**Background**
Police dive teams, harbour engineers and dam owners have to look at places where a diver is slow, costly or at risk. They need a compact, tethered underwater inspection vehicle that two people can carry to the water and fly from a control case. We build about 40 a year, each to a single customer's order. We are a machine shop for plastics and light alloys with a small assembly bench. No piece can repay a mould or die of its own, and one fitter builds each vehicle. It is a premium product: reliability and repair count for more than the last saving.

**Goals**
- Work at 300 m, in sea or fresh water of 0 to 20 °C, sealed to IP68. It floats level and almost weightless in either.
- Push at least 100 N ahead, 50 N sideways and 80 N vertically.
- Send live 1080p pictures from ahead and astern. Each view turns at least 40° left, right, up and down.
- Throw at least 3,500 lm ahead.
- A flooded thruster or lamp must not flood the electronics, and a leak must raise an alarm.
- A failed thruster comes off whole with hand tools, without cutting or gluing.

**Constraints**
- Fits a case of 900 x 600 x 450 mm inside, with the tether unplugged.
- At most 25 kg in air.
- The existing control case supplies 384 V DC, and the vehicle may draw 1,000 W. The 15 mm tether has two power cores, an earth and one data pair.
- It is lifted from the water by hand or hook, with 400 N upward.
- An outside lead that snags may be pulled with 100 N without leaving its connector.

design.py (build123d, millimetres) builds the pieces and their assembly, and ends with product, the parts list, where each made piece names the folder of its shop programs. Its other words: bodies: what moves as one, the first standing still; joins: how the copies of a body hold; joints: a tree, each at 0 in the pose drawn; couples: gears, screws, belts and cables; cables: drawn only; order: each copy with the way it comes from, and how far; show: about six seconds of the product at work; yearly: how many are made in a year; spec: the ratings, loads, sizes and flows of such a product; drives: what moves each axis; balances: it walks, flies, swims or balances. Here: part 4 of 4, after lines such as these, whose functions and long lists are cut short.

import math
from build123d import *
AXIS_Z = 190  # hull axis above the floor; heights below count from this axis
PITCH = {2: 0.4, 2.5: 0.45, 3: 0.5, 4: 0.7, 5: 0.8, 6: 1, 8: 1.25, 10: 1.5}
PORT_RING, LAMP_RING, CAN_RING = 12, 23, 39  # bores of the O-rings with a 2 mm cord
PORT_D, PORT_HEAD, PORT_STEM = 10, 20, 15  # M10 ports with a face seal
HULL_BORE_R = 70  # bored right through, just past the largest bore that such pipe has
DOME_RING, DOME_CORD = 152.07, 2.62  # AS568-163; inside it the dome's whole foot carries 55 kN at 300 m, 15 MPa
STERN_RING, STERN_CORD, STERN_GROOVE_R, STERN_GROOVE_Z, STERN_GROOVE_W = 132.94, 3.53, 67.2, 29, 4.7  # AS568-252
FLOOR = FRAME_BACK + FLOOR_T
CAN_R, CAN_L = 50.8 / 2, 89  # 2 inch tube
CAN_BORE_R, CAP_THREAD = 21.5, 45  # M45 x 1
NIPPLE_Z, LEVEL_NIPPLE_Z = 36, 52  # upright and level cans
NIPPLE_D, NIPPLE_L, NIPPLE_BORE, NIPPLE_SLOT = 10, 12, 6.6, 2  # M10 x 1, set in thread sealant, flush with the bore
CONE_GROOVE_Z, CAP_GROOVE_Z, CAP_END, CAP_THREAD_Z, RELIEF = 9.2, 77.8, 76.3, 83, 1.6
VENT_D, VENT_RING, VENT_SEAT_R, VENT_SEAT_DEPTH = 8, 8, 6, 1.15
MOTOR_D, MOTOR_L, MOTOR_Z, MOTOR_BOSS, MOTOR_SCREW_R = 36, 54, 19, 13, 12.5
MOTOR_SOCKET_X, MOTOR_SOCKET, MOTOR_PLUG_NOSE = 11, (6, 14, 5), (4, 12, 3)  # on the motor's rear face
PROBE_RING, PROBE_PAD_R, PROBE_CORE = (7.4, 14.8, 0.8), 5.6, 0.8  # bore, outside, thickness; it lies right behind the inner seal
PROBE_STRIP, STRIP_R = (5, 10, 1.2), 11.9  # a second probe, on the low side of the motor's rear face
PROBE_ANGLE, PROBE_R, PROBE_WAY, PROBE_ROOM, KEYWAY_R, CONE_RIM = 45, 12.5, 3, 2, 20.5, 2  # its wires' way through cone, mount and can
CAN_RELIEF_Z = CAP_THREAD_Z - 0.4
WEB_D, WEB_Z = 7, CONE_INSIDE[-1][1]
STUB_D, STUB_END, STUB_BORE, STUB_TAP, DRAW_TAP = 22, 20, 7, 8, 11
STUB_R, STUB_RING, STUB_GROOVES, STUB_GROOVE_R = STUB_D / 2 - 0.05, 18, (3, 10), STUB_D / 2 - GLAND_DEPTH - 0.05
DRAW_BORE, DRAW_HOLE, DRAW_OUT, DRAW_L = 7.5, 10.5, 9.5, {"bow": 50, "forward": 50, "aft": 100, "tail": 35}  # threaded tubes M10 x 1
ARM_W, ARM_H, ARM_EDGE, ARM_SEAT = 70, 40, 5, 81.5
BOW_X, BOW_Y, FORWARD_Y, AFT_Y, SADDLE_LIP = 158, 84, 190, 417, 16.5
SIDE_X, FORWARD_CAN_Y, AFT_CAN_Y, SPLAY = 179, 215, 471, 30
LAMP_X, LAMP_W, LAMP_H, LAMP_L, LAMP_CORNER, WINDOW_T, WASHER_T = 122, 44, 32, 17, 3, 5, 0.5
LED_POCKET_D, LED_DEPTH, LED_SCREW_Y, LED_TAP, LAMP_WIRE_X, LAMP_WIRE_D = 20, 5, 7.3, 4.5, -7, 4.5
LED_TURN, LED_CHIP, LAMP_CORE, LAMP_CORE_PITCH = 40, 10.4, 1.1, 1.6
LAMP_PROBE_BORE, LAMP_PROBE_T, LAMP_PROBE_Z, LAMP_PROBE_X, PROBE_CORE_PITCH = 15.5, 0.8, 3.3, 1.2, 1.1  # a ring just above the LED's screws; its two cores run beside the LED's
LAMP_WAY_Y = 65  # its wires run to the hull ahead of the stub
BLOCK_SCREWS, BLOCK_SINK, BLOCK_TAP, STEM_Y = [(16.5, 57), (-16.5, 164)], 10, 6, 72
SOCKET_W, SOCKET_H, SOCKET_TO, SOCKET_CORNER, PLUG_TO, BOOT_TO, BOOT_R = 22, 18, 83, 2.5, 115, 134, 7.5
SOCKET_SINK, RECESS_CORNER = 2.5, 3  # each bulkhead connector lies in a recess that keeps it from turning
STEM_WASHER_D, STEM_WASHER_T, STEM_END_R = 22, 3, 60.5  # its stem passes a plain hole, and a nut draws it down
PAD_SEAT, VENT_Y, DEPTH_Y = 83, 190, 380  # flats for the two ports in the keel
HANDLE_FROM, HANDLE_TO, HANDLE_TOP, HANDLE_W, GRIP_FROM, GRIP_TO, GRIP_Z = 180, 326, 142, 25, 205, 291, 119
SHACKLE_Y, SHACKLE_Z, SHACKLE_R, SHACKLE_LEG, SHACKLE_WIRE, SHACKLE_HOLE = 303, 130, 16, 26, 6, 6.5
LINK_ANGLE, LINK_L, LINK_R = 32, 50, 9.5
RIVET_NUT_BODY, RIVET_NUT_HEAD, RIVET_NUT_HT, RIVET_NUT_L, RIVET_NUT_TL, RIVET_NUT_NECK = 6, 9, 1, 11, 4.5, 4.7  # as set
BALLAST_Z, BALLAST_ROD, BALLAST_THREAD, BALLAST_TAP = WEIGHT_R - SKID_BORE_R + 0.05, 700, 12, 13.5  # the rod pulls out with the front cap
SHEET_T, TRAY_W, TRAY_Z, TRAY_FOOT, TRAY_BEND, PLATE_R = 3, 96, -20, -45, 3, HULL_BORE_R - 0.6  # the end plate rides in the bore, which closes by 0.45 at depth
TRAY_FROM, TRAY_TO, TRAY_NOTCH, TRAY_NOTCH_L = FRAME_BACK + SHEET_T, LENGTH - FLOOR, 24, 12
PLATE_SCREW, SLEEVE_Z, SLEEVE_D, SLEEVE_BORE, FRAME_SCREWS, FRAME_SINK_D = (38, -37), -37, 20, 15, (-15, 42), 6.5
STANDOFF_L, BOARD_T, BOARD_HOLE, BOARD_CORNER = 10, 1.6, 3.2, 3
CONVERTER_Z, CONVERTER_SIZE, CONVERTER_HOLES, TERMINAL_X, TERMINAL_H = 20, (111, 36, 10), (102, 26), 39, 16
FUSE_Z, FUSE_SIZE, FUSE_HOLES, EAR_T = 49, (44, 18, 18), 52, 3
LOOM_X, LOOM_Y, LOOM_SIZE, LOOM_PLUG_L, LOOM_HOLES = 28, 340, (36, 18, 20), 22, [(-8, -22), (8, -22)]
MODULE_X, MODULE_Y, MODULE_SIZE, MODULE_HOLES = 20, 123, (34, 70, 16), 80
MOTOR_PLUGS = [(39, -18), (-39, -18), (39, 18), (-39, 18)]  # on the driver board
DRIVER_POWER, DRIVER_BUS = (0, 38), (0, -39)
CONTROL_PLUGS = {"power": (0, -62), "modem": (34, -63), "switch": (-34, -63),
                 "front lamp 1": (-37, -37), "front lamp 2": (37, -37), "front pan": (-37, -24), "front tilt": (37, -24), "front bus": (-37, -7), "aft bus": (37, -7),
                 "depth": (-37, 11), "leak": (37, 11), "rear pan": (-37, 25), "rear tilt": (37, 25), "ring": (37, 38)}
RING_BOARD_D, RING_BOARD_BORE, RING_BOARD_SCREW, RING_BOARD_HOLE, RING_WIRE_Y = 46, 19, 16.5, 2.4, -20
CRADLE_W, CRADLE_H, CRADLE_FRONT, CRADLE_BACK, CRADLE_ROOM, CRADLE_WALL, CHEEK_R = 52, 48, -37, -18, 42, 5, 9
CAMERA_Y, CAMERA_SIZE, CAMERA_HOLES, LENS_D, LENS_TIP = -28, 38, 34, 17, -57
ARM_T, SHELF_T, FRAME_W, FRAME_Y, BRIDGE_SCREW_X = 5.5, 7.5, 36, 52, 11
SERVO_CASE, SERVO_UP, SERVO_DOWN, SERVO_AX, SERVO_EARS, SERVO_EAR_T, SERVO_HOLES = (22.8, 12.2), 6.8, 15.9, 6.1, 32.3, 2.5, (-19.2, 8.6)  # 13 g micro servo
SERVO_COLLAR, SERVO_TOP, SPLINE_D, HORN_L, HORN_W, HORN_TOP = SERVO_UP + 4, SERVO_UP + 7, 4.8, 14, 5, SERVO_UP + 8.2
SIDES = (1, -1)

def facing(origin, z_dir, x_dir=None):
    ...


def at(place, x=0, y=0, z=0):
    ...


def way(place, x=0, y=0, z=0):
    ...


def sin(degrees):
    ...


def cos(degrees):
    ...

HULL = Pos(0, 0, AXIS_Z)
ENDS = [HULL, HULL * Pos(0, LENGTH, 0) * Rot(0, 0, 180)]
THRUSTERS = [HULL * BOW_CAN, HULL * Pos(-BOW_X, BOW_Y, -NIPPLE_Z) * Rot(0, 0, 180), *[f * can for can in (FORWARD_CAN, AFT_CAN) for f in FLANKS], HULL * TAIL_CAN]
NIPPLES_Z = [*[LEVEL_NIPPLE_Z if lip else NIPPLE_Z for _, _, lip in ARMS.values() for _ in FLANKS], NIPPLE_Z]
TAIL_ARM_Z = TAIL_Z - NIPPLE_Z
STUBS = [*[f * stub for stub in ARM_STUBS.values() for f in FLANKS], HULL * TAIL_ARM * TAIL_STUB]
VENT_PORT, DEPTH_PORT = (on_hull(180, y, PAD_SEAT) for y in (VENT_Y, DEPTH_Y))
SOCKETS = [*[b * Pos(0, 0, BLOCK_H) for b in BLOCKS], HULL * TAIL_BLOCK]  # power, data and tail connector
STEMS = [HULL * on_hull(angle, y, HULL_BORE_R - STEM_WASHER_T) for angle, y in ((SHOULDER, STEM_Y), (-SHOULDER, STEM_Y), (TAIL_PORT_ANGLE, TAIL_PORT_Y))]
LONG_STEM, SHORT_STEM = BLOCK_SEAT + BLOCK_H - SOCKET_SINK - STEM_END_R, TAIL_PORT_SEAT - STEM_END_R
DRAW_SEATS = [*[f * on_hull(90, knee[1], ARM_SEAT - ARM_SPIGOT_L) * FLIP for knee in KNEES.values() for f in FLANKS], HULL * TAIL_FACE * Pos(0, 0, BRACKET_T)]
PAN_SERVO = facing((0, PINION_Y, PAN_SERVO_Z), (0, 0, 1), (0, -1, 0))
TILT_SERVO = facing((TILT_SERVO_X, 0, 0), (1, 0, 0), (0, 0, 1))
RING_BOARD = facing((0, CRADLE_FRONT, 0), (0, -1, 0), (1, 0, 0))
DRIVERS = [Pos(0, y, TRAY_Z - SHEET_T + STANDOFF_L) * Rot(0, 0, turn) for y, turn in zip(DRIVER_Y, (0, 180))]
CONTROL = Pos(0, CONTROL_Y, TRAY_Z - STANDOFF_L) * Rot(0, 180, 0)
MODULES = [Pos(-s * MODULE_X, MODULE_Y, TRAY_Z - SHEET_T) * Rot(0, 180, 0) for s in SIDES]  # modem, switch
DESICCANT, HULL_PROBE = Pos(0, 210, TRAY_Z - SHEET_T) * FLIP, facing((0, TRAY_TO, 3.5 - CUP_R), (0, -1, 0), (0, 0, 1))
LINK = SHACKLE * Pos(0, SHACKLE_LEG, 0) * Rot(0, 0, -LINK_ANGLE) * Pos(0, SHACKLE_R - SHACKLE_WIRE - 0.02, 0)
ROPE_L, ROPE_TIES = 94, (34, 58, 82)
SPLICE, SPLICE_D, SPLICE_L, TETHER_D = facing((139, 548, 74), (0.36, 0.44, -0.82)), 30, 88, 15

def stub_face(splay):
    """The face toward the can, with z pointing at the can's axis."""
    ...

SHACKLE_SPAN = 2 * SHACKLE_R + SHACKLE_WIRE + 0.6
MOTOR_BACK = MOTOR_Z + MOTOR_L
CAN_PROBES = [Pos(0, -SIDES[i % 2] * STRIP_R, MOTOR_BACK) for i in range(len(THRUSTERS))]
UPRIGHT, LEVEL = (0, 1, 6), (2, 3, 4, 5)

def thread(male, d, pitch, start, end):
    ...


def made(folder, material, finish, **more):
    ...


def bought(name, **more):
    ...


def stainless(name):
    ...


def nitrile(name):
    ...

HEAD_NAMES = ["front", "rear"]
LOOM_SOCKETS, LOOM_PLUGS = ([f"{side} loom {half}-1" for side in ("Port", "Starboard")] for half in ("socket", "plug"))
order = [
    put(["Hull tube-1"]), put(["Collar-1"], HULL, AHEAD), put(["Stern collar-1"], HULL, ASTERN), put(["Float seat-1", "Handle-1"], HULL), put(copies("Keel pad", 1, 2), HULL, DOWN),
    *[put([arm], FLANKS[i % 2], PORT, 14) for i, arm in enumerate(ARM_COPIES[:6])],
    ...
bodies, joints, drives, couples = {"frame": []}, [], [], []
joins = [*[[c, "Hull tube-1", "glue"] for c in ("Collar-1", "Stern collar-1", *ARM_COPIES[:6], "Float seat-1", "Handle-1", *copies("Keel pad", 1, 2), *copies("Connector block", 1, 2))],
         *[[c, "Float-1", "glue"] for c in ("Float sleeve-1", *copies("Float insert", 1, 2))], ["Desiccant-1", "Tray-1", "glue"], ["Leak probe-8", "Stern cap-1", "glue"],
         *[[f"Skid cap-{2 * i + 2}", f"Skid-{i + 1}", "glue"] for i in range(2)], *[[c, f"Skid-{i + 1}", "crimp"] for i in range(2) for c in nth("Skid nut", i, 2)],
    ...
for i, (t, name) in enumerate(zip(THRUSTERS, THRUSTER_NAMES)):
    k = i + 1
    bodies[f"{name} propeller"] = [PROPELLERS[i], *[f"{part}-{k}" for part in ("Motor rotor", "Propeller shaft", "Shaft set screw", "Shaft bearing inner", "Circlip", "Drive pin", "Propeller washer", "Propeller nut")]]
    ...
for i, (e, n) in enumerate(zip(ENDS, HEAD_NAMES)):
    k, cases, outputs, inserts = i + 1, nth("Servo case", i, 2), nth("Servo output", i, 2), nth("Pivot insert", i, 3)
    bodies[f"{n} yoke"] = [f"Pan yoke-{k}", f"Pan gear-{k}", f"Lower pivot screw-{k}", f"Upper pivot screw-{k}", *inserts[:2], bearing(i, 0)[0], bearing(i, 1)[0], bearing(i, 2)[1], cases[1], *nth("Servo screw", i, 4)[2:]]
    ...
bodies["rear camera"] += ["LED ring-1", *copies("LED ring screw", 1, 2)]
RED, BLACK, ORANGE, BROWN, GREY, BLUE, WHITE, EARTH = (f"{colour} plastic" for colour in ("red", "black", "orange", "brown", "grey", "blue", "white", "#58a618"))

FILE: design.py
LANE_Z, SIDE_GAP, FEED_Z = -51, 52, 44  # the chassis' wires run below the control board, beside the tray and above the drivers
WALL_R, FOLD_FRONT, FOLD_AFT, MOTOR_CABLE, TIGHT = 67.3, 277, 372, 4.8, 3.05  # the hull's leads lie along the bore, and fold to and fro before the loom plugs; tightest bend, in diameters
LOOPS = {"bow": (11.5, (41, 29), (15, -4)), "forward": (0, (43, 18), (23, -4)), "aft": (None, (56, 0), (28, -15)), "tail": (-15, (42, 5), (16, -15)),  # degrees above the arms; x and z of the fold, and at the plug
         "lamp": (16, (57, 25), (44, -16)), "lamp probe": (-10.5, (60.5, -6), (43, -12)), "tether": (21, (52, 33), (37.5, -3.7))}
SPARE_TURN = [(MOTOR_SOCKET_X, 0, 10, 1, 0), (MOTOR_SOCKET_X, 0, 14.5, 1, 0), (8.5, 9.5, 14.5, 1, 1), (-9, 9, 13, -1, 1), (-9, -9, 11, -1, -1), (4, -13, 8, 1, -1), (4, 0, 6.5, 1, 1), (-7, 0, 6.5, 0, 1)]  # x, y, height over the motor; the way across


def lead(d, finish, *corners, bend=3.3):
    """A cable along straight runs, rounded at each corner. A corner is a point, or a body and a point."""
    names, points = zip(*[(c[0], Vector(c[1])) if isinstance(c[0], str) else ("frame", Vector(c)) for c in corners])
    runs = [(b - a).normalized() for a, b in zip(points, points[1:])]
    through = [(names[0], points[0], runs[0])]
    for name, point, before, after in zip(names[1:], points[1:], runs, runs[1:]):
        reach = max(bend * d * math.tan(math.radians(before.get_angle(after)) / 2), 0.5)
        through += [(name, point - before * reach, before), (name, point + after * reach, after)]
    through.append((names[-1], points[-1], runs[-1]))
    return {"d": d, "finish": finish, "through": [[name, [round(v, 2) for v in point], [round(v, 3) for v in run]] for name, point, run in through]}


def cores(d, finishes, pitch, *corners, bend=3.3):
    """Wires that run side by side, each a pitch further on than the last; where they turn about each other, every corner has its own pitch."""
    def moved(corner, step, k):
        shift = Vector(step) * (k - (len(finishes) - 1) / 2)
        return (corner[0], Vector(corner[1]) + shift) if isinstance(corner[0], str) else tuple(Vector(corner) + shift)

    steps = pitch if isinstance(pitch[0], (list, tuple, Vector)) else [pitch] * len(corners)
    return [lead(d, finish, *[moved(c, step, k) for c, step in zip(corners, steps)], bend=bend) for k, finish in enumerate(finishes)]


def loop(d, finish, *points):
    """A cable that hangs in one smooth curve from its first run to its last."""
    line = [Vector(p) for p in points]
    runs = [(b - a).normalized() for a, b in zip(line, line[1:])]
    ways = [runs[0], *[(a + b).normalized() for a, b in zip(runs[1:-2], runs[2:-1])], runs[-1]]
    return {"d": d, "finish": finish, "through": [["frame", [round(v, 2) for v in p], [round(v, 3) for v in w]] for p, w in zip([line[0], *line[2:-2], line[-1]], ways)]}


def hull(x, y, z):
    return at(HULL, x, y, z)


def driver_plug(board, x, y, height):
    """Down into a socket of a driver board."""
    foot = at(HULL * DRIVERS[board], x, y, BOARD_T)
    return [[*foot[:2], AXIS_Z + height], foot]


def control_plug(name, lane=None, toward=1):
    """Along a lane below the control board, and up into one of its sockets."""
    foot = at(HULL * CONTROL, *CONTROL_PLUGS[name], BOARD_T)
    turn_off = [hull(math.copysign(lane, foot[0]), foot[1] - 16 * toward, LANE_Z)] if lane else []
    return [*turn_off, hull(*foot[:2], LANE_Z), foot]


def module_plug(module, socket, sockets):
    foot = at(HULL * MODULES[module], 0, 14 * (socket - (sockets - 1) / 2), MODULE_SIZE[2] - 2)
    return [hull(*foot[:2], LANE_Z - 2), foot]


def terminal(side, z, across=0):
    """A point on the converter's input (1) or output (-1) terminal."""
    return hull(side * TERMINAL_X + across, TRAY_TO - TERMINAL_H, z)


def fuse(x):
    """A point on the fuse block's terminal row."""
    return hull(x, TRAY_TO - FUSE_SIZE[2], FEED_Z)


def loom_top(x, y, height):
    """Up from the top of a loom socket, y behind its mouth."""
    return [hull(x, LOOM_Y + y, z) for z in (TRAY_Z + LOOM_SIZE[2], height)]


def loom_side(side, y):
    """Out of a loom socket's side, down past the tray, and in under the control board."""
    return [*[hull(side * x, LOOM_Y + y, z) for x, z in ((LOOM_X + LOOM_SIZE[0] / 2, -10), (SIDE_GAP, -10), (SIDE_GAP, -38))], hull(side * 42, LOOM_Y + y - 6, LANE_Z + 1)]


def on_wall(name, side, y):
    return hull(side * WALL_R * cos(LOOPS[name][0]), y, WALL_R * sin(LOOPS[name][0]))


def service_loop(name, side, wider=0):
    """Aft along the bore, forward again, and round into the back of a loom plug; it unfolds as the chassis is drawn out."""
    angle, (fold_x, fold_z), (x, z) = LOOPS[name]
    back = [] if angle is None else [on_wall(name, side, FOLD_AFT + wider), hull(side * fold_x, FOLD_AFT + wider, fold_z)]
    return [*back, hull(side * fold_x, FOLD_FRONT - wider, fold_z), *[hull(side * x, y, z) for y in (FOLD_FRONT - wider, LOOM_Y - LOOM_PLUG_L)]]


def motor_cores(across, *corners):
    """Three phases, between the leak probes' two cores; across is the way in which they lie side by side at each corner."""
    return [*cores(1.4, (RED, BLACK, BLUE), [Vector(a) * 1.45 for a in across], *corners, bend=TIGHT), *cores(PROBE_CORE, (GREY, WHITE), [Vector(a) * 5.2 for a in across], *corners)]


def probe_wires(i):
    """Ring and strip lie in parallel on two contacts of the motor's socket."""
    t, way_out, strip = THRUSTERS[i], THRUSTERS[i] * Rot(0, 0, PROBE_ANGLE), at(CAN_PROBES[i])[1]
    on_ring, on_strip, rise, beside = WEB_Z + PROBE_RING[2] + PROBE_CORE / 2, MOTOR_BACK + PROBE_STRIP[2] + PROBE_CORE / 2, PROBE_R + 0.3, (MOTOR_D / 2 + KEYWAY_R) / 2
    socket, top, low = MOTOR_SOCKET[1] / 2, MOTOR_BACK + MOTOR_SOCKET[2] / 2, math.copysign(1, strip)
    through = [(PROBE_PAD_R, on_ring), (rise, on_ring), (rise, rise + 0.6), (beside, beside + 0.6), (beside, top)]
    return [*cores(PROBE_CORE, (GREY, WHITE), way(way_out, y=0.9), *[at(way_out, r, 0, z) for r, z in through], at(t, MOTOR_SOCKET_X + 1, socket, top), bend=TIGHT),
            *cores(PROBE_CORE, (GREY, WHITE), [way(t, 0, 0.9 * low), way(t, 0.9, 0.9 * low), way(t, 0.9)], *[at(t, x, y, on_strip) for x, y in ((0, strip), (MOTOR_SOCKET_X - 1.5, strip), (MOTOR_SOCKET_X - 1.5, low * socket))])]

def thruster_wires(i):
    """Five cores take a spare turn under the cap, so that their plug reaches out of the can's mouth, and pass beside the motor, through the stub's potting and the draw tube.
    In the hull they wear one sleeve, as far as loom plug, loom socket and driver."""
    t, side, name = THRUSTERS[i], SIDES[i % 2] if i < 6 else -1, list(DRAW_L)[i // 2]
    beside, flat, upright = (MOTOR_D / 2 + CAN_BORE_R) / -2 + 0.6, way(t, y=1), way(t, y=1) if i in LEVEL else (0, 0, 1)
    in_can = [*[at(t, x, y, MOTOR_BACK + z) for x, y, z, *_ in SPARE_TURN], at(t, beside, 0, MOTOR_BACK + 1.5), at(t, beside, 0, NIPPLES_Z[i]), at(STUBS[i])]
    across = [*[way(t, *corner[3:]) for corner in SPARE_TURN], flat, flat, flat]
    if name == "tail":  # its jacket begins in the potting, and it enters the hull by the wet plug
        end, sleeve = STEM_END_R - HULL_BORE_R + STEM_WASHER_T, on_wall(name, side, FOLD_AFT - 18)
        wires = [*motor_cores(across, *in_can), *motor_cores([way(STEMS[2], x=1)] * 4, at(STEMS[2], z=end), at(STEMS[2], z=end - 6.4), on_wall(name, side, FOLD_AFT - 24), sleeve)]
    else:
        x, y, _ = at(DRAW_SEATS[i], z=DRAW_OUT + 6)
        onward = [hull(x, y - 18, 0)] if name == "aft" else [on_wall(name, side, y + 37), on_wall(name, side, y + 47)]
        wires, sleeve = motor_cores(across + [upright] * (1 + len(onward)), *in_can, hull(x, y, 0), *onward), onward[-1]
    x, y, height = {"bow": (13, 14, 35), "forward": (19, 14, 29), "aft": (19, 5, 17), "tail": (13, 5, 23)}[name]
    onboard = [*loom_top(side * x, y, height), hull(side * x, FOLD_FRONT - 10, height), *driver_plug(i // 4, *MOTOR_PLUGS[(0, 1, 2, 3, 1, 0, 2)[i]], height)]
    return [*wires, *probe_wires(i), *[lead(MOTOR_CABLE, BLACK, *run, bend=TIGHT) for run in ([sleeve, *service_loop(name, side)], onboard)]]


def driver_feed(board):
    """From the fuse block to a driver board, twisted so that the compass doesn't feel it."""
    x, z, quarters = 8 * board - 4, FEED_Z - 5 * board, 12 + 2 * board
    twist = [(4.6 * cos(90 * k), 0, 4.6 * sin(90 * k)) for k in range(quarters + 1)]
    return cores(3.2, (BLACK, RED), [twist[0], *twist, *[(7.2 * SIDES[board], 0, 0)] * 2], fuse(x), *[hull(x, 394 - 14 * k, z if k else FEED_Z) for k in range(quarters + 1)], *driver_plug(board, *DRIVER_POWER, z))


def head_wires(i):
    """Each passes near the crossing of the axes, hangs slack and leaves through the frame's sleeve."""
    e, n, toward = ENDS[i], HEAD_NAMES[i], SIDES[i]
    camera, yoke = f"{n} camera", f"{n} yoke"

    def sleeve(x, z, lane):  # through it, and down under the tray's load
        return [at(e, x, FRAME_Y - 8, SLEEVE_Z + z), at(e, x, FLOOR + 6, SLEEVE_Z + z), at(e, x, FLOOR + 22, lane)]

    exit_z, servo_lead = 4 - SERVO_DOWN, (1, (BROWN, RED, ORANGE), (0.72, 0.72, 0.72))
    onward = lambda side: [] if i else [hull(33 * side, 130, LANE_Z)]
    wires = [lead(3, GREY, (camera, at(e, 0, CAMERA_Y + 10, 0)), (camera, at(e, 0, 2, 0)), at(e, 0, 22, -34), *sleeve(0, -3.5, LANE_Z - 2), *([hull(8, 300, LANE_Z - 8), hull(10, 160, LANE_Z - 6)] if i else []), *module_plug(1, i, 4)),
             *cores(*servo_lead, at(e * PAN_SERVO, SERVO_AX, 0, exit_z), at(e * PAN_SERVO, SERVO_AX + 8, 0, exit_z), at(e, 2, 16, 12), at(e, 3.5 * toward, 30, -28), *sleeve(3.5 * toward, 1, LANE_Z), *onward(1),
                    *control_plug(f"{n} pan", None if i else 33)),
             *cores(*servo_lead, (yoke, at(e * TILT_SERVO, SERVO_AX, 0, exit_z)), (yoke, at(e * TILT_SERVO, SERVO_AX + 8, 0, exit_z)), (yoke, at(e, -38, 16, 14)), (yoke, at(e, -6, 14, 6)), at(e, -10, 30, -24),
                    *sleeve(-3.5 * toward, 1, LANE_Z), *onward(-1), *control_plug(f"{n} tilt", None if i else 33))]
    if n == "rear":
        ring = [(camera, at(e * RING_BOARD, 0, RING_WIRE_Y, z)) for z in (0, CRADLE_FRONT - CRADLE_BACK)]
        wires.append(lead(1.2, RED, *ring, (camera, at(e, 4, 2, -6)), at(e, 6, 26, -20), *sleeve(0, 4.5, LANE_Z + 2), *control_plug("ring")))
    return wires


def lamp_wires(i):
    s, x = SIDES[i], LAMP_X + LAMP_WIRE_X
    run = [hull(s * x, BOW_Y - ARM_W / 2 - LAMP_L + LED_DEPTH - 1, 0), hull(s * x, LAMP_WAY_Y, 0), hull(s * (WALL_R - 2.5), LAMP_WAY_Y, 0), on_wall("lamp", s, LAMP_WAY_Y + 2), *service_loop("lamp", s, 5)]
    out, aft, pitch = s * (x + LAMP_PROBE_X), LAMP_WAY_Y + LAMP_PROBE_X, PROBE_CORE_PITCH
    probe = [hull(out, BOW_Y - ARM_W / 2 - LAMP_L + LED_DEPTH - LAMP_PROBE_Z, 0), hull(out, aft, 0), hull(s * (WALL_R - 1), aft, 0), on_wall("lamp probe", s, aft), *service_loop("lamp probe", s)]
    return [*cores(LAMP_CORE, (RED, BLACK), [*[(0, 0, LAMP_CORE_PITCH)] * 2, (s * 1.2, 0, 1.2), *[(s * 1.2, 0, 0.4)] * (len(run) - 3)], *run),
            *cores(PROBE_CORE, (GREY, WHITE), [*[(0, 0, pitch)] * 2, *[(-s * pitch, 0, pitch)] * 2, *[(0, 0, 1.3)] * (len(probe) - 4)], *probe),
            *cores(LAMP_CORE, (RED, BLACK), (0.9 * s, 1.3, 0), *loom_side(s, 14), hull(s * 42, LOOM_Y - 35, LANE_Z + 1), *control_plug(f"front lamp {i + 1}"))]


def tether_cores(i, d, finishes):
    """From a shoulder connector's stem to its loom plug."""
    s, end = SIDES[i], STEM_END_R - HULL_BORE_R + STEM_WASHER_T
    return cores(d, finishes, (s * 0.7 * d, 0, -0.8 * d), at(STEMS[i], z=end), at(STEMS[i], z=end - 7), hull(s * 54, 105, 32), on_wall("tether", s, 150), *service_loop("tether", s, 9))


# Rails: 384 V, 2.7 A from the isolated control case, through the tether, the port plug and the port loom plug to the converter; the third core earths the stern cap and the tray.
#   24 V, 41 A from the converter to the fuse block: 25 A fuse to the front driver board (18 A), 20 A to the aft one (14 A), 5 A to the control board (3 A); a boost goes to some thrusters, never to all.
#   12 V, 2 A (modem, switch, both cameras, LED ring) and 5 V, 2 A (processor, servos) from the control board; each driver board makes its own 3.3 V.
# Thrusters: one sensorless three-phase module each, 4.5 A rated, limited at 6.7 A, on 0.75 mm2 cores. Bow and forward pairs on the front board; aft pair and tail on the aft board,
#   whose fourth module is free for a gripper. Each board's brake clamp switches on at 27.1 V and off at 26.4 V, behind its own fuse; the rail is 25.2 V at most.
#   Each can's probe ring and strip have two cores of their own in the motor's lead, to PROBE and GND of the driver's socket. A six-core bus ties each driver board to the control board.
#   The lamps' probes lie in parallel with them: the port one with the port bow thruster's, by links inside the port loom socket; the starboard one with the tail's, on its contacts in the starboard loom plug.
# Heat: at 840 W the converter loses 25 W into the stern cap, 0.4 K/W to the sea. A motor loses 22 W, 1.5 K/W through case, grease and can.
#   A motor module loses 0.7 W (1 W at its limit) through its pad into the tray, 6 K/W from there to the stern cap: it stays under 75 C (95 C) in water of 20 C.
# Servos, lamps (24 V, 0.67 A each), LED ring, depth probe and the hull's leak probe have their own sockets on the control board, which carries compass, gyro and accelerometer.
#   Only sockets with the same pin-out take the same plug.
# Cameras: network cable with passive power to the switch; switch to modem; modem to the starboard loom plug, the data plug and the tether's data pair.
#   The rear one works tilted 30 degrees down, under the tail thruster's can, with nine tenths of its view clear; it sees dead astern past the can from 30 degrees of pan.
# Stop: the case's cut-off opens the 384 V line; on loss of the link the control board lets go of the bus's enable line, which stops all pulses to the modules.
# The hull's leads are taped along the bore as far as their service loops, which let the chassis out by 190; they end in crimped contacts that come out of the loom plugs and pass the arms' holes.
# The tether ends at its case, 76 m away
plugs = [p * Pos(0, 0, SOCKET_H / 2) for p in SOCKETS]
link_end, splice = HULL * LINK * Pos(0, LINK_L - 6, 0), HULL * SPLICE
rope = facing(at(link_end), Vector(hull(82, 452, 124)) - link_end.position)
cables = [
    *[wire for i in range(len(THRUSTERS)) for wire in thruster_wires(i)], *head_wires(0), *head_wires(1), *lamp_wires(0), *lamp_wires(1),
    lead(6, "black rubber", at(STUBS[6]), at(DRAW_SEATS[6], z=DRAW_OUT + 21), hull(-99, 500, TAIL_ARM_Z), hull(-97, 470, -38), hull(-88, 425, -40), at(plugs[2], y=BOOT_TO + 20), at(plugs[2], y=BOOT_TO)),  # tail thruster
    *tether_cores(0, 1.7, (RED, BLACK, EARTH)), *tether_cores(1, 1.1, (BLUE, WHITE)),
    *cores(1.7, (RED, BLACK, EARTH), (1.8, 0, 0), *loom_top(26, 14, 26), hull(26, FOLD_AFT + 10, 26), hull(TERMINAL_X, TRAY_TO - TERMINAL_H - 7, 26), terminal(1, 26)),  # 384 V
    *cores(1.1, (BLUE, WHITE), (-0.9, 1.3, 0), *loom_side(-1, 6)[:-1], hull(-39, LOOM_Y, LANE_Z - 3), hull(-39, 170, LANE_Z - 3), *module_plug(0, 0, 3)),  # data pair
    *cores(4, (BLACK, RED), (2.7, 0, -3.2), terminal(-1, 24), hull(-TERMINAL_X, 388, 24), hull(-15, 388, FEED_Z), fuse(-15), bend=TIGHT),  # 24 V
    *driver_feed(0), *driver_feed(1),
    *[lead(1.7, finish, fuse(15 + s), hull(15 + s, 300, FEED_Z), hull(SIDE_GAP, 260 + s, 36), hull(SIDE_GAP, 260 + s, -38), hull(32, 258 + s, LANE_Z - 4), hull(2 * s, 264, LANE_Z - 4), at(HULL * CONTROL, -2 * s, CONTROL_PLUGS["power"][1], BOARD_T))
      for s, finish in zip(SIDES, (RED, BLACK))],
    lead(2.6, GREY, *driver_plug(0, *DRIVER_BUS, 12)[::-1], hull(SIDE_GAP, 79, 12), hull(SIDE_GAP, 110, -36), hull(29, 180, LANE_Z - 3), *control_plug("front bus", 29)),
    lead(2.6, GREY, *driver_plug(1, *DRIVER_BUS, 10)[::-1], hull(SIDE_GAP, 248, 10), hull(SIDE_GAP, 244, -38), hull(30, 240, LANE_Z - 4), hull(-29, 246, LANE_Z - 4), *control_plug("aft bus", 29)),
    lead(3, GREY, *module_plug(0, 1, 3)[::-1], *module_plug(1, 2, 4)),  # patch cable
    lead(2.6, BLACK, *module_plug(0, 2, 3)[::-1], *control_plug("modem", 25)), lead(2.6, BLACK, *module_plug(1, 3, 4)[::-1], *control_plug("switch", 25)),
    lead(1.7, BLACK, at(HULL * DEPTH_PORT, z=-PORT_STEM), hull(0, DEPTH_Y, -62), hull(0, 290, -64), hull(18, 290, -60), *control_plug("depth", 20)),  # its loop unfolds like the others
    lead(1.2, GREY, at(HULL * HULL_PROBE, z=1.2), at(HULL * HULL_PROBE, z=12), hull(-20, 370, LANE_Z - 5), *control_plug("leak", 29, -1)),
    loop(9, "#3a3c3f rubber", at(plugs[0], y=BOOT_TO), at(plugs[0], y=BOOT_TO + 10), hull(112, 250, 96), hull(135, 330, 122), hull(136, 372, 156), hull(112, 381, 183), hull(80, 380, 178), hull(67, 390, 150), hull(86, 425, 124),
         hull(122, 484, 116), at(splice, -6, 6, -10), at(splice, -6, 6, 0)),  # power lead
    loop(9, "#3a3c3f rubber", at(plugs[1], y=BOOT_TO), at(plugs[1], y=BOOT_TO + 10), hull(-74, 205, 92), hull(-55, 280, 108), hull(-32, 340, 119), hull(-24, 410, 116), hull(-30, 470, 116), hull(15, 500, 116), hull(100, 503, 123),
         at(splice, -8, -4, -10), at(splice, -8, -4, 0)),  # data lead
    *[lead(10.5, WHITE, at(p, y=BOOT_TO), at(p, y=BOOT_TO + 8)) for p in plugs[:2]],  # marker sleeves
    lead(16, "#f08010 plastic", at(rope), at(rope, z=ROPE_L)), loop(16, "#f08010 plastic", at(rope, z=ROPE_L), at(rope, z=ROPE_L + 10), hull(116, 508, 120), at(splice, 4, 0, -10), at(splice, 4, 0, 0)),  # strain rope
    *[lead(17.5, BLACK, at(rope, z=z), at(rope, z=z + 3)) for z in ROPE_TIES],
    lead(24, "#f08010 plastic", at(link_end, y=2), at(link_end, y=26)), lead(SPLICE_D, "black rubber", at(splice), at(splice, z=SPLICE_L)),  # knot; the tether's moulded splice
    loop(TETHER_D, "#e6e600 rubber", at(splice, z=SPLICE_L), at(splice, z=SPLICE_L + 10), hull(205, 680, -45), hull(207, 690, -47)),  # tether
]

YELLOW, ANODISED, BLACK_ANODISED = "#efd200 paint", "aluminium", "#141416 anodised"
MOTOR_NAME = "brushless sensorless inrunner motor 36 x 54 with socket, 24 V 110 W, 0.23 N m at 4100 rpm with its case cooled"
SERVO_NAME = "micro servo with metal gears and a short horn, 5 V, 0.18 N m"
SHACKLE_NAME = "wide-jaw D shackle 6 mm, jaw 25.4, 316"
STEM = lambda length, y=0, z=0: [thread(True, PORT_D, PITCH[PORT_D], (0, y, z), (0, y, z - length))]


def can_threads(nipple_z):
    return [thread(False, CAP_THREAD, 1, (0, 0, CAN_L), (0, 0, CAN_RELIEF_Z + RELIEF)), thread(False, NIPPLE_D, 1, (-CAN_R, 0, nipple_z), (-CAN_BORE_R, 0, nipple_z))]


def stub_threads(splay):
    return [thread(False, NIPPLE_D, 1, (0, 0, STUB_END), (0, 0, STUB_END - DRAW_TAP)), thread(False, NIPPLE_D, 1, at(stub_face(splay)), at(stub_face(splay), z=-STUB_TAP))]


def threaded_tube(length):
    return bought(f"threaded tube M10x1 x {length}, bore {DRAW_BORE}, 316", material="stainless steel 316", finish="stainless steel", grams=round(0.196 * length, 1),
                  threads=[thread(True, NIPPLE_D, 1, (0, 0, DRAW_OUT), (0, 0, DRAW_OUT - length))])


def wet_connector(contacts, stem, grams):
    return bought(f"low-profile wet-mate bulkhead connector M10, {contacts}", material="PA6-GF30", finish="#232324 plastic", grams=grams, threads=STEM(stem, STEM_Y, -SOCKET_SINK))


def wet_cable_plug(contacts):
    return bought(f"low-profile wet-mate cable plug, {contacts}", material="rubber CR", finish="#232324 plastic", grams=25)


product = {
    "name": "Compact inspection ROV",
    "yearly": 40,
    "balances": True,  # it swims: level, and 1 N light in sea water
    "pieces": {
        "Hull tube": made("hull_tube", "PVC", YELLOW, inside="dark grey plastic"),
        "Collar": made("collar", "PVC", YELLOW),
        "Dome": made("dome", "acrylic", "clear"),
        "Dome ring": made("dome_ring", "PVC", YELLOW),
        "Stern collar": made("stern_collar", "PVC", YELLOW),
        "Stern cap": made("stern_cap", "aluminium 6061-T6", BLACK_ANODISED),
        "Stern ring": made("stern_ring", "aluminium 6061-T6", BLACK_ANODISED),
        "Keel pad": made("keel_pad", "PVC", YELLOW),
        "Stem washer": made("stem_washer", "PA12", "black plastic"),
        "Plug keeper": made("plug_keeper", "PA12", "#232324 plastic"),
        "Tail keeper": made("tail_keeper", "PA12", "#232324 plastic"),
        "Bow arm": made("bow_arm", "PVC", YELLOW),
        "Forward arm": made("forward_arm", "PVC", YELLOW),
        "Aft arm": made("aft_arm", "PVC", YELLOW),
        "Tail arm": made("tail_arm", "PVC", YELLOW),
        "Tail bracket": made("tail_bracket", "aluminium 5052-H32", BLACK_ANODISED),
        "Can": made("can", "aluminium 6061-T6", ANODISED, threads=can_threads(NIPPLE_Z)),
        "Level can": made("level_can", "aluminium 6061-T6", ANODISED, threads=can_threads(LEVEL_NIPPLE_Z)),
        "Nipple": made("nipple", "stainless steel 316", "stainless steel", threads=[thread(True, NIPPLE_D, 1, (0, 0, NIPPLE_L), (0, 0, 0))]),
        "Straight stub": made("straight_stub", "aluminium 6061-T6", ANODISED, threads=stub_threads(0)),  # epoxy fills both kinds round the wires
        "Angled stub": made("angled_stub", "aluminium 6061-T6", ANODISED, threads=stub_threads(SPLAY)),
        "Can cap": made("can_cap", "aluminium 6061-T6", BLACK_ANODISED, threads=[thread(True, CAP_THREAD, 1, (0, 0, CAP_THREAD_Z), (0, 0, CAN_L - RELIEF))]),
        "Cone": made("cone", "aluminium 6061-T6", BLACK_ANODISED),
        "Backup ring": made("backup_ring", "stainless steel 316", "stainless steel"),
        "Motor mount": made("motor_mount", "aluminium 6061-T6", "aluminium"),
        "Propeller shaft": made("propeller_shaft", "stainless steel 316", "stainless steel"),  # hard-chromed under the seals
        "Right propeller": made("right_propeller", "phosphor bronze", "bronze"),
        "Left propeller": made("left_propeller", "phosphor bronze", "bronze"),
        "Duct rod": made("duct_rod", "stainless steel 316", "stainless steel"),  # cold-drawn bar
        "Duct": made("duct", "resin", YELLOW),  # tough grade; the paint keeps light and water off it
        "Lamp body": made("lamp_body", "aluminium 6061-T6", ANODISED),
        "Lamp window": made("lamp_window", "acrylic", "clear"),
        "Lamp probe": made("lamp_probe", "FR4", "green plastic"),
        "Connector block": made("connector_block", "PVC", "#232324 plastic"),
        "Handle": made("handle", "PVC", "black plastic"),
        "Float": made("float", "foam", "black paint"),  # rigid closed-cell polyurethane for 300 m under a hard skin
        "Float seat": made("float_seat", "PVC", YELLOW),
        "Skid saddle": made("skid_saddle", "PA12", "#353638 plastic"),
        "Skid": made("skid", "PVC", "black paint"),
        "Skid cap": made("skid_cap", "PVC", "#34363d plastic"),
        "Trim weight": made("trim_weight", "stainless steel 316", "stainless steel"),
        "Tray": made("tray", "aluminium 5052-H32", "aluminium"),
        "End plate": made("end_plate", "aluminium 5052-H32", BLACK_ANODISED),
        "Driver board": made("driver_board", "FR4", "green plastic"),
        "Control board": made("control_board", "FR4", "green plastic"),
        "LED ring": made("led_ring", "FR4", "black plastic"),
        "Probe ring": made("probe_ring", "FR4", "green plastic"),
        "Camera frame": made("camera_frame", "PA12", "black plastic"),
        "Pivot bridge": made("pivot_bridge", "PA12", "black plastic"),
        "Pan yoke": made("pan_yoke", "PA12", "black plastic"),
        "Camera cradle": made("camera_cradle", "PA12", "black plastic"),
        "Pan gear": made("pan_gear", "acetal (POM)", "black plastic"),
        "Pan pinion": made("pan_pinion", "acetal (POM)", "black plastic"),
        "Motor stator": bought(MOTOR_NAME, material="steel", finish="zinc steel", grams=275, threads=[thread(False, 3, PITCH[3], (s * MOTOR_SCREW_R, 0, 0), (s * MOTOR_SCREW_R, 0, -5)) for s in SIDES]),
        "Motor rotor": bought(MOTOR_NAME, material="stainless steel 420", finish="steel", grams=4),
        "Servo case": bought(SERVO_NAME, material="PA6-GF30", finish="black plastic", grams=12.7),
        "Servo output": bought(SERVO_NAME, material="brass", finish="brass", grams=0.7, threads=[thread(False, 2, PITCH[2], (0, 0, SERVO_TOP), (0, 0, SERVO_TOP - 4))]),
        "Servo horn": bought(SERVO_NAME, material="acetal (POM)", finish="black plastic", grams=0.4),
        "Camera": bought("network board camera 38 x 38, 2 MP 1080p, M12 lens, 12 V 2 W", material="FR4", finish="black plastic", grams=32),
        "Lamp LED": bought("COB LED with current regulator that folds back at 65 C, on a 19.5 mm metal-core board, 24 V 16 W, 2200 lm", material="aluminium", finish="#efe9a0 plastic", grams=2),
        "Converter": bought("isolated fixed-ratio DC-DC bus converter 384 V to 24 V 1000 W, 97 % efficient, base-plate cooled, with input fuse, earth terminal and thermal cut-out", material="aluminium", finish="aluminium", grams=140),
        "Fuse block": bought("three-way mini blade fuse block with return bar, 32 V, fuses 25 A, 20 A and 5 A", material="PA6-GF30", finish="black plastic", grams=24),
        "Motor plug": bought("keyed and latching motor plug, five contacts, 10 A", material="PA6", finish="white plastic", grams=1),
        **{name[:-2]: bought(f"keyed and latching {name[:-2].lower()}, 24 contacts, 600 V 10 A", material="PA6", finish="black plastic", grams=14) for name in LOOM_SOCKETS + LOOM_PLUGS},
        "Tether modem": bought("two-wire Ethernet tether modem with serial port, 12 V 3 W", material="ABS", finish="grey plastic", grams=45),
        "Network switch": bought("four-port Ethernet switch module with passive power, 12 V 1 W", material="ABS", finish="grey plastic", grams=40),
        "Leak probe": bought("leak probe, two contacts on a 5 x 10 strip", material="FR4", finish="green plastic", grams=0.2),
        "Depth probe": bought("depth and temperature sensor M10, 50 bar, 3.3 V", material="stainless steel 316", finish="stainless steel", grams=26, threads=STEM(PORT_STEM)),
        "Vent plug": bought("vacuum test plug M10 with face seal, 316", material="stainless steel 316", finish="stainless steel", grams=26, threads=STEM(PORT_STEM)),
        **{name: threaded_tube(DRAW_L[arm]) for name, arm in (("Draw tube", "bow"), ("Aft draw tube", "aft"), ("Tail draw tube", "tail"))},
        "Draw spring": bought("disc spring DIN 2093 A, 20 x 10.2 x 1.1, stainless, 1400 N", material="stainless spring steel 301", finish="stainless steel", grams=2),
        "Motor module": bought("sensorless brushless controller module, six 3 milliohm MOSFETs under a heat plate, 35 V 10 A, loss 0.7 W", material="aluminium", finish="aluminium", grams=3),
        "Gap pad": bought("self-adhesive thermal gap pad 15 x 20 x 2, 3 W/mK", material="silicone", finish="grey rubber", grams=1.7),
        "Bulkhead connector": wet_connector("three power contacts, 600 V 10 A", LONG_STEM, 52),
        "Tether plug": wet_cable_plug("three power contacts, 600 V 10 A"),
        "Data connector": wet_connector("five data contacts, 300 V 2 A", LONG_STEM, 52),
        "Data plug": wet_cable_plug("five data contacts, 300 V 2 A"),
        "Tail connector": wet_connector("five motor contacts, 300 V 10 A", SHORT_STEM, 38),
        "Tail plug": wet_cable_plug("five motor contacts, 300 V 10 A"),
        "Shackle": bought(SHACKLE_NAME, material="stainless steel 316", finish="stainless steel", grams=28, threads=[thread(False, 6, PITCH[6], (SHACKLE_WIRE / 2 - SHACKLE_R, 0, 0), (-SHACKLE_SPAN / 2, 0, 0))]),
        "Shackle pin": bought("screw pin M6 for a wide-jaw D shackle, 316", material="stainless steel 316", finish="stainless steel", grams=11, threads=[thread(True, 6, PITCH[6], (0, 0, 8 - SHACKLE_SPAN), (0, 0, -SHACKLE_SPAN))]),
        "Quick link": bought("quick link 6 mm, 316", material="stainless steel 316", finish="stainless steel", grams=35),
        "Cap plug": bought("hexagon port plug M8, anodised", material="aluminium 6061-T6", finish=BLACK_ANODISED, grams=4, threads=[thread(True, VENT_D, PITCH[VENT_D], (0, 0, 0), (0, 0, -8))]),
        "Thumb screw": bought("knurled thumb screw M4 x 12, plastic head 16", material="stainless steel 316", finish="black plastic", grams=2.5, threads=[thread(True, 4, PITCH[4], (0, 0, 0), (0, 0, -12))]),
        "Float insert": bought("blind potting insert M5, 12 x 20, 316", material="stainless steel 316", finish="stainless steel", grams=15, threads=[thread(False, 5, PITCH[5], (0, 0, 0), (0, 0, -14))]),
        "Skid nut": bought("blind rivet nut M4, flat head, grip 3 to 4.5, 316", material="stainless steel 316", finish="stainless steel", grams=1.5,
                           threads=[thread(False, 4, PITCH[4], (0, 0, RIVET_NUT_HT + RIVET_NUT_TL - RIVET_NUT_L), (0, 0, RIVET_NUT_HT - RIVET_NUT_L))]),
        "Float sleeve": bought("plain round spacer M6, 12 x 16, 316", material="stainless steel 316", finish="stainless steel", grams=10),
        "Float washer": bought("large washer ISO7093 M6, 18 x 1.6", material="stainless steel 316", finish="stainless steel", grams=2.8),
        "Shaft seal": bought("rotary shaft seal 6 x 16 x 5, PTFE lip, 35 bar", material="rubber NBR", finish="black rubber", grams=2),  # only its case is rubber
        "Outer shaft seal": bought("rotary shaft seal 6 x 19 x 7, PTFE lip, 35 bar", material="rubber NBR", finish="black rubber", grams=3.8),
        "Drive pin": bought("slotted spring pin ISO 8752 2 x 12, stainless", material="stainless spring steel 301", finish="stainless steel", grams=0.18),
        "Circlip": bought("shaft circlip DIN 471 6 x 0.7, groove 5.7 x 0.8", material="stainless spring steel 301", finish="stainless steel", grams=0.14, flexible=True),
        "Desiccant": bought("self-adhesive silica gel canister, perforated aluminium", material="aluminium", finish="aluminium", grams=26),
        "Wire bush": bought("four-hole wire feed-through 4.4 x 12, potted, 60 bar", material="PA6", finish="white plastic", grams=0.2),
        "Window washer": bought("NYLON M3"),
        "Pivot insert": bought("INSERT M3x4"),
        "Dome seal": nitrile(f"ORING {DOME_RING}x{DOME_CORD}"),
        **{name: nitrile(f"ORING {CAN_RING}x2") for name in ("Cap seal", "Cone seal")},
        "Stern seal": nitrile(f"ORING {STERN_RING}x{STERN_CORD}"),
        "Lamp seal": nitrile(f"ORING {LAMP_RING}x2"),
        "Stub seal": nitrile(f"ORING {STUB_RING}x2"),
        "Port seal": nitrile(f"ORING {PORT_RING}x2"),
        "Plug seal": nitrile(f"ORING {VENT_RING}x1.5"),
        **{f"Shaft bearing {ring}": bought("BEARING 626", material="stainless steel 420", finish="stainless steel") for ring in ("inner", "outer")},  # hardened to 58 HRC; it runs in the dry can
        **{f"Pivot bearing {ring}": stainless("BEARING 623") for ring in ("inner", "outer")},
        **{name: stainless(size) for name, size in {
            "Ring screw": "ISO4762 M4x20", "Stern ring screw": "ISO4762 M4x16", "Stern cap screw": "ISO4762 M4x25", "Stem nut": "ISO4035 M10", "Bracket bolt": "ISO4762 M5x20",
            "Draw washer": "ISO7089 M10", "Draw nut": "ISO4035 M10x1", "Keeper screw": "ISO4762 M3x12",
            "Tail arm screw": "ISO4762 M5x16", "Bracket screw": "ISO4762 M5x16", "Cone screw": "ISO7045 M3x8", "Mount set screw": "ISO4026 M3x5",
            "Motor screw": "ISO4762 M3x8", "Shaft set screw": "ISO4026 M3x4", "Propeller washer": "ISO7089 M5", "Propeller nut": "ISO7040 M5",
            "Duct screw": "ISO7045 M2.5x8", "LED screw": "ISO7045 M2x5", "Lamp screw": "ISO4762 M3x20", "Window screw": "ISO7045 M3x10", "Block screw": "ISO4762 M3x25",
            "Float bolt": "ISO7380 M6x35", "Saddle screw": "ISO4762 M5x16", "Skid screw": "ISO10642 M4x20", "Plate screw": "ISO4762 M4x12",
            "Plate nut": "CLINCH M4", "Converter screw": "ISO4762 M3x8", "Standoff": "STANDOFF M3x10", "Board screw": "ISO7045 M3x8",
            "Module screw": "ISO7045 M3x8", "Module nut": "CLINCH M3", "Frame screw": "TAPPING 2.9x9.5", "Bridge screw": "TAPPING 2.9x13", "Pinion screw": "ISO7045 M2x6",
            "Lower pivot screw": "ISO4762 M3x8", "Upper pivot screw": "ISO4762 M3x14", "Tilt pivot screw": "ISO4762 M3x10", "Servo screw": "TAPPING 2.2x9.5",
            "Ballast rod": f"ROD M6x{BALLAST_ROD}", "Ballast nut": "ISO4032 M6", "Ballast lock nut": "ISO7040 M6", "Camera screw": "TAPPING 2.2x6.5", "LED ring screw": "TAPPING 2.2x6.5"}.items()},
    },
    "bodies": bodies,
    "joins": joins,
    "joints": joints,
    "couples": couples,
    "drives": drives,
    "cables": cables,
    "order": order,
    "show": [
        {"move": {"port bow thruster": -720, "starboard bow thruster": 720, "tail thruster": 720, "front tilt": 35}, "seconds": 1.5},
        {"light": True, "seconds": 0.4},
        {"move": {"port forward thruster": 1080, "starboard forward thruster": -1080, "port aft thruster": 1080, "starboard aft thruster": -1080, "front tilt": 0, "front pan": 45, "rear pan": -45, "rear tilt": 30}, "seconds": 1.8},
        {"move": {"port forward thruster": 360, "starboard forward thruster": -1800, "port aft thruster": 1800, "starboard aft thruster": -360, "front pan": -45, "front tilt": -30, "rear pan": 45, "rear tilt": -30}, "seconds": 1.8},
        {"move": {"port bow thruster": 0, "starboard bow thruster": 0, "tail thruster": 0, "front pan": 0, "front tilt": 0, "rear pan": 0, "rear tilt": 0}, "seconds": 1.2},
    ],
    "spec": {"size": [508, None, 330], "grams": 20400, "volts": 384, "watts": 1000, "ip": 68,
             "loads": [{"on": "Handle-1", "newtons": 400, "way": [0, 0, 1], "at": hull(0, (GRIP_FROM + GRIP_TO) / 2, GRIP_Z)}]},  # lifted out of the water at twice its weight
}
